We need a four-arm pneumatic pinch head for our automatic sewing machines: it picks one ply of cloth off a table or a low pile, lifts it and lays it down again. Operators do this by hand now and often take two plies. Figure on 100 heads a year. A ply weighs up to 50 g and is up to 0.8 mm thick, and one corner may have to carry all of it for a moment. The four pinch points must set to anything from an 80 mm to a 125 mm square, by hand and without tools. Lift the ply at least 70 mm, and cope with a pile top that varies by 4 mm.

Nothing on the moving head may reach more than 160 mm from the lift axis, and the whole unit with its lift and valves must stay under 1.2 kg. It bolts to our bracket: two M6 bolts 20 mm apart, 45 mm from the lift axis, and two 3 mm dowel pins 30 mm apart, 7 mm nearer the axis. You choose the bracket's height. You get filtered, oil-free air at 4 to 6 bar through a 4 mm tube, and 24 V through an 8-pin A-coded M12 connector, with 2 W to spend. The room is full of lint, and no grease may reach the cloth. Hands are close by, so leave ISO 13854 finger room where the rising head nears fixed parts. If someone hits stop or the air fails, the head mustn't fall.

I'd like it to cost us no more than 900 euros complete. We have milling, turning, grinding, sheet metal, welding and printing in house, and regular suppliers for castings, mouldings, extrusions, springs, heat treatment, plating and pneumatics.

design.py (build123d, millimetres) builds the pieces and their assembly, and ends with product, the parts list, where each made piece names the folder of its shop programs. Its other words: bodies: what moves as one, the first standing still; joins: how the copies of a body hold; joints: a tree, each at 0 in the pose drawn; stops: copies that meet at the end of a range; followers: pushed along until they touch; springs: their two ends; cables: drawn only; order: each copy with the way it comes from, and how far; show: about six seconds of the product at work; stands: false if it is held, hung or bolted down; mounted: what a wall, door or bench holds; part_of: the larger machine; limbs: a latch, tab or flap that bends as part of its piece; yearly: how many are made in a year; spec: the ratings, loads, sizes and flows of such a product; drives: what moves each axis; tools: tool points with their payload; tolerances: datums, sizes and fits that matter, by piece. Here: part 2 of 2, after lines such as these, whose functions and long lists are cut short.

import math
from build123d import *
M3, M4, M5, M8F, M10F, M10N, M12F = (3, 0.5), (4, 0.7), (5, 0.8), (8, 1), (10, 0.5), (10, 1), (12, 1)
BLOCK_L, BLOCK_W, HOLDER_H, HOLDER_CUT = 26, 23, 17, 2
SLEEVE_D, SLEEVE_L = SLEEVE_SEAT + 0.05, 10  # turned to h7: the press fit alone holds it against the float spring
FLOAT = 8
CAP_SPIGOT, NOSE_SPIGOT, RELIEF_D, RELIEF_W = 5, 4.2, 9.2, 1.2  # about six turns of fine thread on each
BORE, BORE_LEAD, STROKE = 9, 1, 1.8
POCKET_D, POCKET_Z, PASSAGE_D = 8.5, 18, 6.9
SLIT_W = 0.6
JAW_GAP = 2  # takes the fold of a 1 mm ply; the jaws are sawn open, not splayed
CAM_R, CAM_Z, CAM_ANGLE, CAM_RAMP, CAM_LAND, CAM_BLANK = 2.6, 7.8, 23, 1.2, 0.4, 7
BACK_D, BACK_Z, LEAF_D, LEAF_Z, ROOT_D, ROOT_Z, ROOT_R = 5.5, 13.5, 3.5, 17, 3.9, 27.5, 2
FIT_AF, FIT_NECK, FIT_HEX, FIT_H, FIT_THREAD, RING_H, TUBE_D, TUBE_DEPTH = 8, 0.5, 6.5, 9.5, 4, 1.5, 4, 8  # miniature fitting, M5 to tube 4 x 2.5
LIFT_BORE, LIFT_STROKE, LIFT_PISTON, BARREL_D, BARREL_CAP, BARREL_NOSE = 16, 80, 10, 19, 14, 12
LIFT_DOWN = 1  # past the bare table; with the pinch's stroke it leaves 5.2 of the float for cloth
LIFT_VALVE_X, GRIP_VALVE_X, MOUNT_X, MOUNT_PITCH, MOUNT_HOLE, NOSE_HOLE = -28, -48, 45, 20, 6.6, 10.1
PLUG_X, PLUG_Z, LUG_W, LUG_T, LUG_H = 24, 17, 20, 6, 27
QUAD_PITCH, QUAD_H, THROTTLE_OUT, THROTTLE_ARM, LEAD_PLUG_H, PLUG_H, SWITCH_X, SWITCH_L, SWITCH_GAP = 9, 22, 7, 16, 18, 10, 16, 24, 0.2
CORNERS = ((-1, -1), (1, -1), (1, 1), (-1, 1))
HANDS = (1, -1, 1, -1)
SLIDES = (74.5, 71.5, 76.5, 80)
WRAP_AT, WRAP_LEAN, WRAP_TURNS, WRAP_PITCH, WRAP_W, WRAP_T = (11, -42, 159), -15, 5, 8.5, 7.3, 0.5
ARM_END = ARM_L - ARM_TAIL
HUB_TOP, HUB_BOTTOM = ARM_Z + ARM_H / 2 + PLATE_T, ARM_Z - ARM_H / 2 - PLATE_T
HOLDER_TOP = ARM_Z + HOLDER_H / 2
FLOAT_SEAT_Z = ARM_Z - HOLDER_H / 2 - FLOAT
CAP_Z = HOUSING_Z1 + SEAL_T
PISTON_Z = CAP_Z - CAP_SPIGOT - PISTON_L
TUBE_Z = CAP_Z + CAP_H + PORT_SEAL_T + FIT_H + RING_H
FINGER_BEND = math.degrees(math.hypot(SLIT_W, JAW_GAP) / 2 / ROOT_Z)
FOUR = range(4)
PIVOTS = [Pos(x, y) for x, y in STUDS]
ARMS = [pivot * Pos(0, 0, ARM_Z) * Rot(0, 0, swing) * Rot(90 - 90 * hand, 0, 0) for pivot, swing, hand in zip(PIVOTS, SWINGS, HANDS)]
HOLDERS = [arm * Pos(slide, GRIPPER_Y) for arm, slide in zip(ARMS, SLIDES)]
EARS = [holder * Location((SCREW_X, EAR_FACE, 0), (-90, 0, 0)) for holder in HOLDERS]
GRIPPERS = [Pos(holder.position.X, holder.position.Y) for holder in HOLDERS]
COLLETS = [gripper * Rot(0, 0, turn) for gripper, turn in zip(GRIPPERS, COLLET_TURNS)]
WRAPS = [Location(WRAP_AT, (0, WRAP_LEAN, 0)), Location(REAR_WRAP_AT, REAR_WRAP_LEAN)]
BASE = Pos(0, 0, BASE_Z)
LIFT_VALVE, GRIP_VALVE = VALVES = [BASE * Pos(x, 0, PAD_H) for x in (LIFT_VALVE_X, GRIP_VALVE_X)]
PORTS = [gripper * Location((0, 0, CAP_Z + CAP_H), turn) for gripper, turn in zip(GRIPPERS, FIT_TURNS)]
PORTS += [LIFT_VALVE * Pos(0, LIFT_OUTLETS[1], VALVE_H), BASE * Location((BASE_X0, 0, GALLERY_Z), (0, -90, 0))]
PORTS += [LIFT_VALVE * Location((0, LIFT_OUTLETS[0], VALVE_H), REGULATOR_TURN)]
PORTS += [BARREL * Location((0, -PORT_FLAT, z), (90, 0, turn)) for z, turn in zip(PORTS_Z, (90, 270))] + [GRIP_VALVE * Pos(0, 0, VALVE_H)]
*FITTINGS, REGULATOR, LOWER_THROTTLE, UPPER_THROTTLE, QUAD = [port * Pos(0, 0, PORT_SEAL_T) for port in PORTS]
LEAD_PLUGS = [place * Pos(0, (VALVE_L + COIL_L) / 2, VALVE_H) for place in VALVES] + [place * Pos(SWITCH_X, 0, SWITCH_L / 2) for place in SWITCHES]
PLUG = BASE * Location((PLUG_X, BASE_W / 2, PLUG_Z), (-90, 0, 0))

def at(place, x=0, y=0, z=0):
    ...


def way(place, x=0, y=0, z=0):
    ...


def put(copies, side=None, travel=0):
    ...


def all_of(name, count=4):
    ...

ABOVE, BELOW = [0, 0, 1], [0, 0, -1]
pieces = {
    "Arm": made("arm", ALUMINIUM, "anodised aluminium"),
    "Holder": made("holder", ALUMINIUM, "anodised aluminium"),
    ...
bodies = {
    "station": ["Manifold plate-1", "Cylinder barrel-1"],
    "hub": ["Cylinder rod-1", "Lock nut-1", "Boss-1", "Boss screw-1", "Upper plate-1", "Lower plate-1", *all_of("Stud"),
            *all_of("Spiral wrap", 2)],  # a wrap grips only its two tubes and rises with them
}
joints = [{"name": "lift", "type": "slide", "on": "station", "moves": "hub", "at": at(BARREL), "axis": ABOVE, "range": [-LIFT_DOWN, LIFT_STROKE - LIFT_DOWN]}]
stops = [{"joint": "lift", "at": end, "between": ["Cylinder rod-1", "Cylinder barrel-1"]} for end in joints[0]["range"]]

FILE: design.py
# Up: 178 mm2 at 6 bar. Down: 201 mm2 at the regulator's 0.8 bar, 22 N with the head's weight, so the head stops on a pile of any height
drives = [{"joint": "lift", "by": ["Cylinder barrel-1", "Cylinder rod-1"], "rated": 100, "peak": 106, "speed": 200}]
joins = [[switch, "Cylinder barrel-1", "clamp"] for switch in all_of("Reed switch", 2)]
joins += [["Boss screw-1", "Boss-1", "glue"], ["Cylinder nut-1", "Cylinder barrel-1", "glue"], *[[stud, "Lower plate-1", "glue"] for stud in all_of("Stud")]]
springs, limbs, followers, holder_steps = [], [], [], []

# Each sealing washer is pushed onto its fitting first, and sits captive on the thread
PORT_PARTS = [[f"Fitting-{k + 1}", f"Release ring-{k + 1}"] for k in range(len(FITTINGS))] + ["Regulator-1", "Throttle-1", "Throttle-2", "Distributor-1"]
order = [{"group": f"port {k + 1}", "steps": [put(part), put(f"Port seal-{k + 1}", way(PORTS[k], z=-1), 6)]} for k, part in enumerate(PORT_PARTS)]

# An arm swings until it meets a neighbour; a holder slides in until its sleeve meets the upper plate, and out off the open end
SWING_RANGES = ((-98.2, 59.4), (-63.1, 88.6), (-92, 64.1), (-65.1, 94.3))
SLIDE_ENDS = (12.6, 9, 12, 9.4)

for i in FOUR:
    n = i + 1
    bodies |= {
        f"knob {n}": [f"Knob-{n}", f"Knob insert-{n}"],
        f"arm {n}": [f"Arm-{n}"],
        f"holder {n}": [f"Holder-{n}", f"Sleeve-{n}", f"Slot nut-{n}", f"Thumb washer-{n}", f"Shim-{n}", f"Float spring-{n}"],
        f"thumbscrew {n}": [f"Thumbscrew-{n}"],
        f"gripper {n}": [f"Housing-{n}", f"Nose-{n}", f"Cap-{n}", f"Cap seal-{n}", f"Fitting-{n}", f"Release ring-{n}", f"Return spring-{n}",
                         f"Port seal-{n}", f"Circlip-{n}", f"Circlip-{n + 4}", f"Shim-{n + 4}"],
        f"piston {n}": [f"Piston-{n}", f"Piston seal-{n}", f"Collet-{n}"],
    }
    joints += [
        {"name": f"knob {n}", "type": "screw", "on": "hub", "moves": f"knob {n}", "at": at(PIVOTS[i], z=HUB_TOP), "axis": ABOVE, "pitch": M4[1],
         "range": [0, 9 * 360], "comes_out": True},
        {"name": f"swing {n}", "type": "hinge", "on": "hub", "moves": f"arm {n}", "at": at(ARMS[i]), "axis": ABOVE, "range": SWING_RANGES[i],
         "after": {f"knob {n}": 90}, "holds_by": ["Upper plate-1", f"Arm-{n}"]},
        {"name": f"slide {n}", "type": "slide", "on": f"arm {n}", "moves": f"holder {n}", "at": at(ARMS[i], SLIDES[i]), "axis": way(ARMS[i], 1),
         "range": [SLIDE_ENDS[i] - SLIDES[i], ARM_END + BLOCK_L / 2 - SLIDES[i]], "comes_out": True,
         "after": {f"thumbscrew {n}": 90}, "holds_by": [f"Slot nut-{n}", f"Arm-{n}"]},
        {"name": f"thumbscrew {n}", "type": "screw", "on": f"holder {n}", "moves": f"thumbscrew {n}", "at": at(EARS[i]), "axis": way(EARS[i], z=1), "pitch": M5[1],
         "range": [0, 7 * 360], "comes_out": True},
        # The round gripper can also turn in its sleeve as far as its tube lets it
        {"name": f"float {n}", "type": "slide", "on": f"holder {n}", "moves": f"gripper {n}", "at": at(HOLDERS[i]), "axis": ABOVE, "range": [0, FLOAT]},
        {"name": f"pinch {n}", "type": "slide", "on": f"gripper {n}", "moves": f"piston {n}", "at": at(GRIPPERS[i], z=PISTON_Z), "axis": BELOW, "range": [0, STROKE]},
    ]
    neighbours = [f"{kind}-{(i + step) % 4 + 1}" for kind, step in zip(("Arm", "Holder")[::HANDS[i]], (-1, 1))]
    stops += [
        *[{"joint": f"swing {n}", "at": end, "between": [f"{other[:-2]}-{n}", other]} for end, other in zip(SWING_RANGES[i], neighbours)],
        {"joint": f"slide {n}", "at": SLIDE_ENDS[i] - SLIDES[i], "between": [f"Sleeve-{n}", "Upper plate-1"]},
        {"joint": f"float {n}", "at": 0, "between": [f"Circlip-{n}", f"Shim-{n}"]},
        {"joint": f"float {n}", "at": FLOAT, "between": [f"Shim-{n + 4}", f"Holder-{n}"]},
        {"joint": f"pinch {n}", "at": 0, "between": [f"Piston-{n}", f"Cap-{n}"]},
        {"joint": f"pinch {n}", "at": STROKE, "between": [f"finger {n}a", f"Nose-{n}"]},  # the closed fingers seat in the cone
    ]
    # 64 mm2 at 6 bar, less spring and seal; at 4 bar it is 16 N, against 6 N that the lift lays on a tip when the floats bottom
    drives.append({"joint": f"pinch {n}", "by": [f"Housing-{n}", f"Piston-{n}"], "rated": 29, "peak": 30, "speed": 50})
    joins += [[f"Sleeve-{n}", f"Holder-{n}", "press"], [f"Circlip-{n}", f"Housing-{n}", "snap"], [f"Circlip-{n + 4}", f"Housing-{n}", "snap"],
              [f"Collet-{n}", f"Piston-{n}", "glue"], [f"Nose-{n}", f"Housing-{n}", "glue"]]
    springs += [
        {"copy": f"Float spring-{n}", "from": [f"gripper {n}", at(GRIPPERS[i], z=FLOAT_SEAT_Z)], "to": [f"holder {n}", at(GRIPPERS[i], z=HOLDER_TOP - SLEEVE_L)]},
        {"copy": f"Return spring-{n}", "from": [f"gripper {n}", at(GRIPPERS[i], z=POCKET_Z)], "to": [f"piston {n}", at(GRIPPERS[i], z=PISTON_Z)]},
    ]
    for letter, (x, y) in zip("abcd", CORNERS):
        limbs.append({"name": f"finger {n}{letter}", "of": f"Collet-{n}", "range": [0, round(FINGER_BEND, 2)],
                      "box": [[min(0, x * CAM_BLANK), min(0, y * CAM_BLANK), -1], [max(0, x * CAM_BLANK), max(0, y * CAM_BLANK), ROOT_Z]],
                      "at": at(COLLETS[i], x * SLIT_W / 2, y * JAW_GAP / 2, ROOT_Z), "axis": way(COLLETS[i], *Vector(-y * JAW_GAP, x * SLIT_W).normalized())})
        followers.append({"joint": f"finger {n}{letter}", "between": [f"finger {n}{letter}", f"Nose-{n}"], "toward": -1})
    order += [
        {"group": f"piston {n}", "steps": [put(f"Piston-{n}"), put(f"Piston seal-{n}", BELOW, 8), put(f"Collet-{n}", BELOW, 8)]},
        {"group": f"gripper {n}", "steps": [  # piston and collet go in and come out as one, under the cap; the bore is greased, the fingers stay dry
            put(f"Housing-{n}"), put(f"Nose-{n}", BELOW, 10), put(f"Return spring-{n}", ABOVE, 30), put(f"@piston {n}", ABOVE, 50),
            put(f"Circlip-{n}", ABOVE, 8), put(f"Cap seal-{n}", ABOVE, 8), put(f"Cap-{n}", ABOVE, 10), put(f"@port {n}", ABOVE, 10)]},
        {"group": f"holder {n}", "steps": [
            put(f"Holder-{n}"), put(f"Sleeve-{n}", ABOVE, 15), put(f"Shim-{n}", ABOVE, 8), put(f"@gripper {n}", ABOVE, 50),
            put(f"Float spring-{n}", BELOW, 35), put(f"Shim-{n + 4}", BELOW, 20), put(f"Circlip-{n + 4}", BELOW, 20)]},
    ]
    # The nut goes into the arm by itself; the holder is set on from the side
    side = way(EARS[i], z=1)
    holder_steps += [put(f"Slot nut-{n}", way(ARMS[i], 1), 40), put(f"@holder {n}", side, 10), put(f"Thumb washer-{n}", side, 25), put(f"Thumbscrew-{n}", side, 35)]

order += [
    {"group": "top", "steps": [put("Upper plate-1"), put("Boss-1", ABOVE, 10), put("Boss screw-1", BELOW, 20)]},
    {"group": "head", "steps": [
        put("Lower plate-1"), put(all_of("Stud"), BELOW, 40), put(all_of("Arm"), ABOVE, 35), put("@top", ABOVE, 20),
        *[put([f"Knob-{i + 1}", f"Knob insert-{i + 1}"], ABOVE, 40) for i in FOUR], *holder_steps]},
    put("Manifold plate-1"), put(["Cylinder barrel-1", "Cylinder rod-1"], ABOVE, 140), put("Cylinder nut-1", BELOW, 125), put("Panel plug-1", way(PLUG, z=1), 20),
    put(all_of("Valve seal", 2), ABOVE, 10), put(["Lift valve-1", "Grip valve-1"], ABOVE, 120), put(all_of("Valve screw"), ABOVE, 30),
    put("Reed switch-1", ABOVE, 115), put("Reed switch-2", ABOVE, 40),
    *[put(f"@port {k + 1}", way(PORTS[k], z=1), 25) for k in range(4, len(PORTS))],
    *[put(f"Lead plug-{k + 1}", way(place, z=1), 25) for k, place in enumerate(LEAD_PLUGS)],
    put("Lock nut-1", BELOW, 15), put("@head", BELOW, 15), {"put": all_of("Spiral wrap", 2), "in_place": "wound"},
]

# Each gripper's tube arches toward the rod, rises clear of valves and leads, and rolls over in a loop that takes up the lift
TUBE_ARCHES = (((-26, -75, 85), (7, 6, 7)), ((53, -58, 88), (-7, 3.5, 12)), ((28, 78, 92), (-10, -5, 8)), ((-57, 68, 89), (9, -2, 11)))
TUBE_WAYS = ([((5, -48, 119), (6, 5, 11))], [], [((-7, 61, 115), (-8, -4, 6))], [((-29, 61, 115), (8, -2, 9))])
# The loop's rising side goes with the head and its falling side stays, so the tube is as long at the top of the lift as at the bottom
LOOP_SIDES = ((-26, -78, 250), (-18, -78, 250), (-30, 84, 240), (-40, 84, 240))
LOOP_RISE_IN, LOOP_RISE_H, LOOP_FALL_OUT = 14, 24, 14
LOOP_FALL_H = LOOP_RISE_H + LIFT_STROKE / 2 - LIFT_DOWN


def socket(place, depth=TUBE_DEPTH):
    """A tube's way out of a push-in socket whose mouth lies at place, from its floor."""
    return [(at(place, z=z), way(place, z=1)) for z in (-depth, 0)]


def into(place):
    return [(at(place, z=z), way(place, z=-1)) for z in (0, -TUBE_DEPTH)]


def out_of_fitting(k):
    return socket(FITTINGS[k] * Pos(0, 0, FIT_H + RING_H), TUBE_DEPTH + RING_H)


def elbow_mouth(place):
    return place * Location((THROTTLE_ARM, 0, THROTTLE_OUT), (0, 90, 0))


def on(body, points):
    return [[body, *point] for point in points]


def gripper_tube(i):
    x, y = CORNERS[i]
    through = on(f"gripper {i + 1}", [*out_of_fitting(i), TUBE_ARCHES[i]]) + on("hub", TUBE_WAYS[i])
    wrap = WRAPS[i // 2]
    through += on("hub", [(at(wrap, x * (TUBE_D / 2 + 0.05), 0, z), way(wrap, z=1)) for z in (0, WRAP_PITCH * (WRAP_TURNS - 0.5))])
    mouth = QUAD * Pos(x * QUAD_PITCH / 2, y * QUAD_PITCH / 2, QUAD_H)
    side, up = Vector(LOOP_SIDES[i]), Vector(ABOVE)
    span = Vector(side.X, side.Y, mouth.position.Z) - mouth.position
    out = span.normalized()
    through += on("hub", [(LOOP_SIDES[i], ABOVE), (at(mouth, *(span - out * LOOP_RISE_IN + up * LOOP_RISE_H)), way(mouth, *(up - out * 2)))])
    through += on("station", [(at(mouth, *(out * LOOP_FALL_OUT + up * LOOP_FALL_H)), way(mouth, *(-up - out * 2))), *into(mouth)])
    return {"d": TUBE_D, "finish": "#2f62e8 plastic", "through": through}


def fixed_line(d, finish, *points):
    return {"d": d, "finish": finish, "through": on("station", points)}


def lead(k, corner, *points):
    """A three-core lead, 3 x 0.14 mm2, from the moulded sleeve of its M8 plug into the panel plug's potted back."""
    start = (at(LEAD_PLUGS[k], z=LEAD_PLUG_H), way(LEAD_PLUGS[k], z=1))
    return fixed_line(2.5, "black rubber", start, *points, (at(PLUG, 2.5 * corner[0], 2.5 * corner[1], -LUG_T), way(PLUG, z=1)))


# Air: filtered and oil-free, 4 to 6 bar, 40 l/min, from the machine into Fitting-6 and through the gallery to both valves.
#   Grip valve (3/2, normally closed) - distributor - four tubes 4 x 2.5 - grippers.
#   Lift valve (5/3), "up" - tube - lower throttle - cylinder; "down" - regulator, locked at 0.8 bar - tube - upper throttle - cylinder.
#   The throttles meter the air in as well as out, so the head also starts gently against an empty chamber.
# Rail: 24 V DC, 0.2 A, from the machine's controller and fused there at 1 A, through the M12 panel plug (2 A a pin).
#   Pin 1: grip coil, 42 mA, controller output 1.   Pins 2, 3: lift coils "up" and "down", 42 mA, outputs 2 and 3.   Pin 4: the coils' 0 V.
#   Pins 5, 6: reed switch "down", input 1, clamped for the height of the pile.   Pins 7, 8: reed switch "up", input 2.
# The stop button at the controller opens the rail. The fingers open; the lift valve centres and cuts the cylinder off from the supply,
# and its two pilot checks hold the head where it is, as they do if the air fails. The hand release vents the cylinder for service.
cables = [
    *[gripper_tube(i) for i in FOUR],
    fixed_line(TUBE_D, "#2f62e8 plastic", *out_of_fitting(4), (at(BASE, -28, 7.5, 62), ABOVE), (at(BASE, -16, -7, 81), (6, -5, 0)), (at(BASE, 0, -17, 62), BELOW),
               *into(elbow_mouth(LOWER_THROTTLE))),
    fixed_line(TUBE_D, "#2f62e8 plastic", *socket(elbow_mouth(REGULATOR)), (at(BASE, -3, -25, 55), ABOVE), *into(elbow_mouth(UPPER_THROTTLE))),
    lead(0, (1, -1), (at(BASE, -14, 30, 62), (1, 0, 0)), (at(BASE, 24, 10, 52), (1, -3, -1)), (at(BASE, 27, -4, 34), BELOW)),
    lead(1, (1, 1), (at(BASE, -32, 35, 66), (1, 0, 0)), (at(BASE, 29, 10, 56), (1, -3, -1)), (at(BASE, 29, -9, 33), BELOW)),
    lead(2, (-1, -1), (at(BASE, 10, 11, 67), (2, -1, 0)), (at(BASE, 19, 0, 36), BELOW)),
    lead(3, (-1, 1), (at(BASE, 18, -7, 33), BELOW)),
]


def every(joint, *values):
    return {f"{joint} {i + 1}": values[i % len(values)] for i in FOUR}


show = [
    {"move": {"lift": 25} | every("knob", 120) | every("thumbscrew", 120), "seconds": 0.5},
    {"move": every("swing", -20, 20) | every("slide", *[30 - slide for slide in SLIDES]), "seconds": 0.8},
    {"move": every("swing", 0) | every("slide", 0), "seconds": 0.8},
    {"move": {"lift": 0} | every("knob", 0) | every("thumbscrew", 0), "seconds": 0.5},
    {"move": {"lift": -LIFT_DOWN} | every("float", LIFT_DOWN), "seconds": 0.3},
    {"move": every("pinch", STROKE) | every("float", LIFT_DOWN + STROKE), "seconds": 0.5},
    {"move": {"lift": STROKE} | every("float", 0), "seconds": 0.3},
    {"move": {"lift": LIFT_STROKE - LIFT_DOWN}, "seconds": 1},
    {"move": {"lift": STROKE}, "seconds": 1},
    {"move": {"lift": 0} | every("pinch", 0), "seconds": 0.4},
]

product = {
    "name": "Four-arm pneumatic pinch head for cloth",
    "yearly": 100,
    "pieces": pieces,
    "bodies": bodies,
    "joins": joins,
    "joints": joints,
    "stops": stops,
    "limbs": limbs,
    "followers": followers,
    "springs": springs,
    "drives": drives,
    "tools": [{"on": f"Collet-{i + 1}", "at": at(GRIPPERS[i]), "payload_kg": 0.05} for i in FOUR],
    "cables": cables,
    "order": order,
    "show": show,
    "stands": False,
    "mounted": ["Manifold plate-1"],
    "part_of": "automatic sewing machine",
    "tolerances": {"Sleeve": {"features": [{"at": [SLEEVE_D / 2, 0, -SLEEVE_L / 2], "size": "h7"}]}},
    "spec": {
        "grams": 950,
        "volts": 24,
        "watts": 2,
        "mates": [["Boss-1", "M5"], ["Manifold plate-1", f"holes {MOUNT_PITCH}"], ["Panel plug-1", "M12x1"]],
        "work": [{"drive": "pinch 1", "by": "fluid", "out": "finger 1a", "travel": 2, "newtons": 4 * 2 * ROOT_Z, "rated": 38}],  # 2 N at each of four tips, put on one
        "loads": [{"in": "Housing-1", "bar": 6}, {"in": "Manifold plate-1", "bar": 6},
                  *[{"on": copy, "newtons": 30, "way": ABOVE} for copy in all_of("Holder")]],  # the cylinder's whole push, should the regulator fail
        "flows": [*[{"of": "air", "bar": 6, "bore": 2, "in": at(FITTINGS[-1], z=FIT_H), "out": at(place, z=2)} for place in VALVES],
                  *[{"of": "air", "bar": 6, "bore": 2, "in": at(place, z=TUBE_Z - TUBE_DEPTH - 4), "out": at(place, z=CAP_Z - CAP_SPIGOT + 1.5)} for place in GRIPPERS]],
    },
}
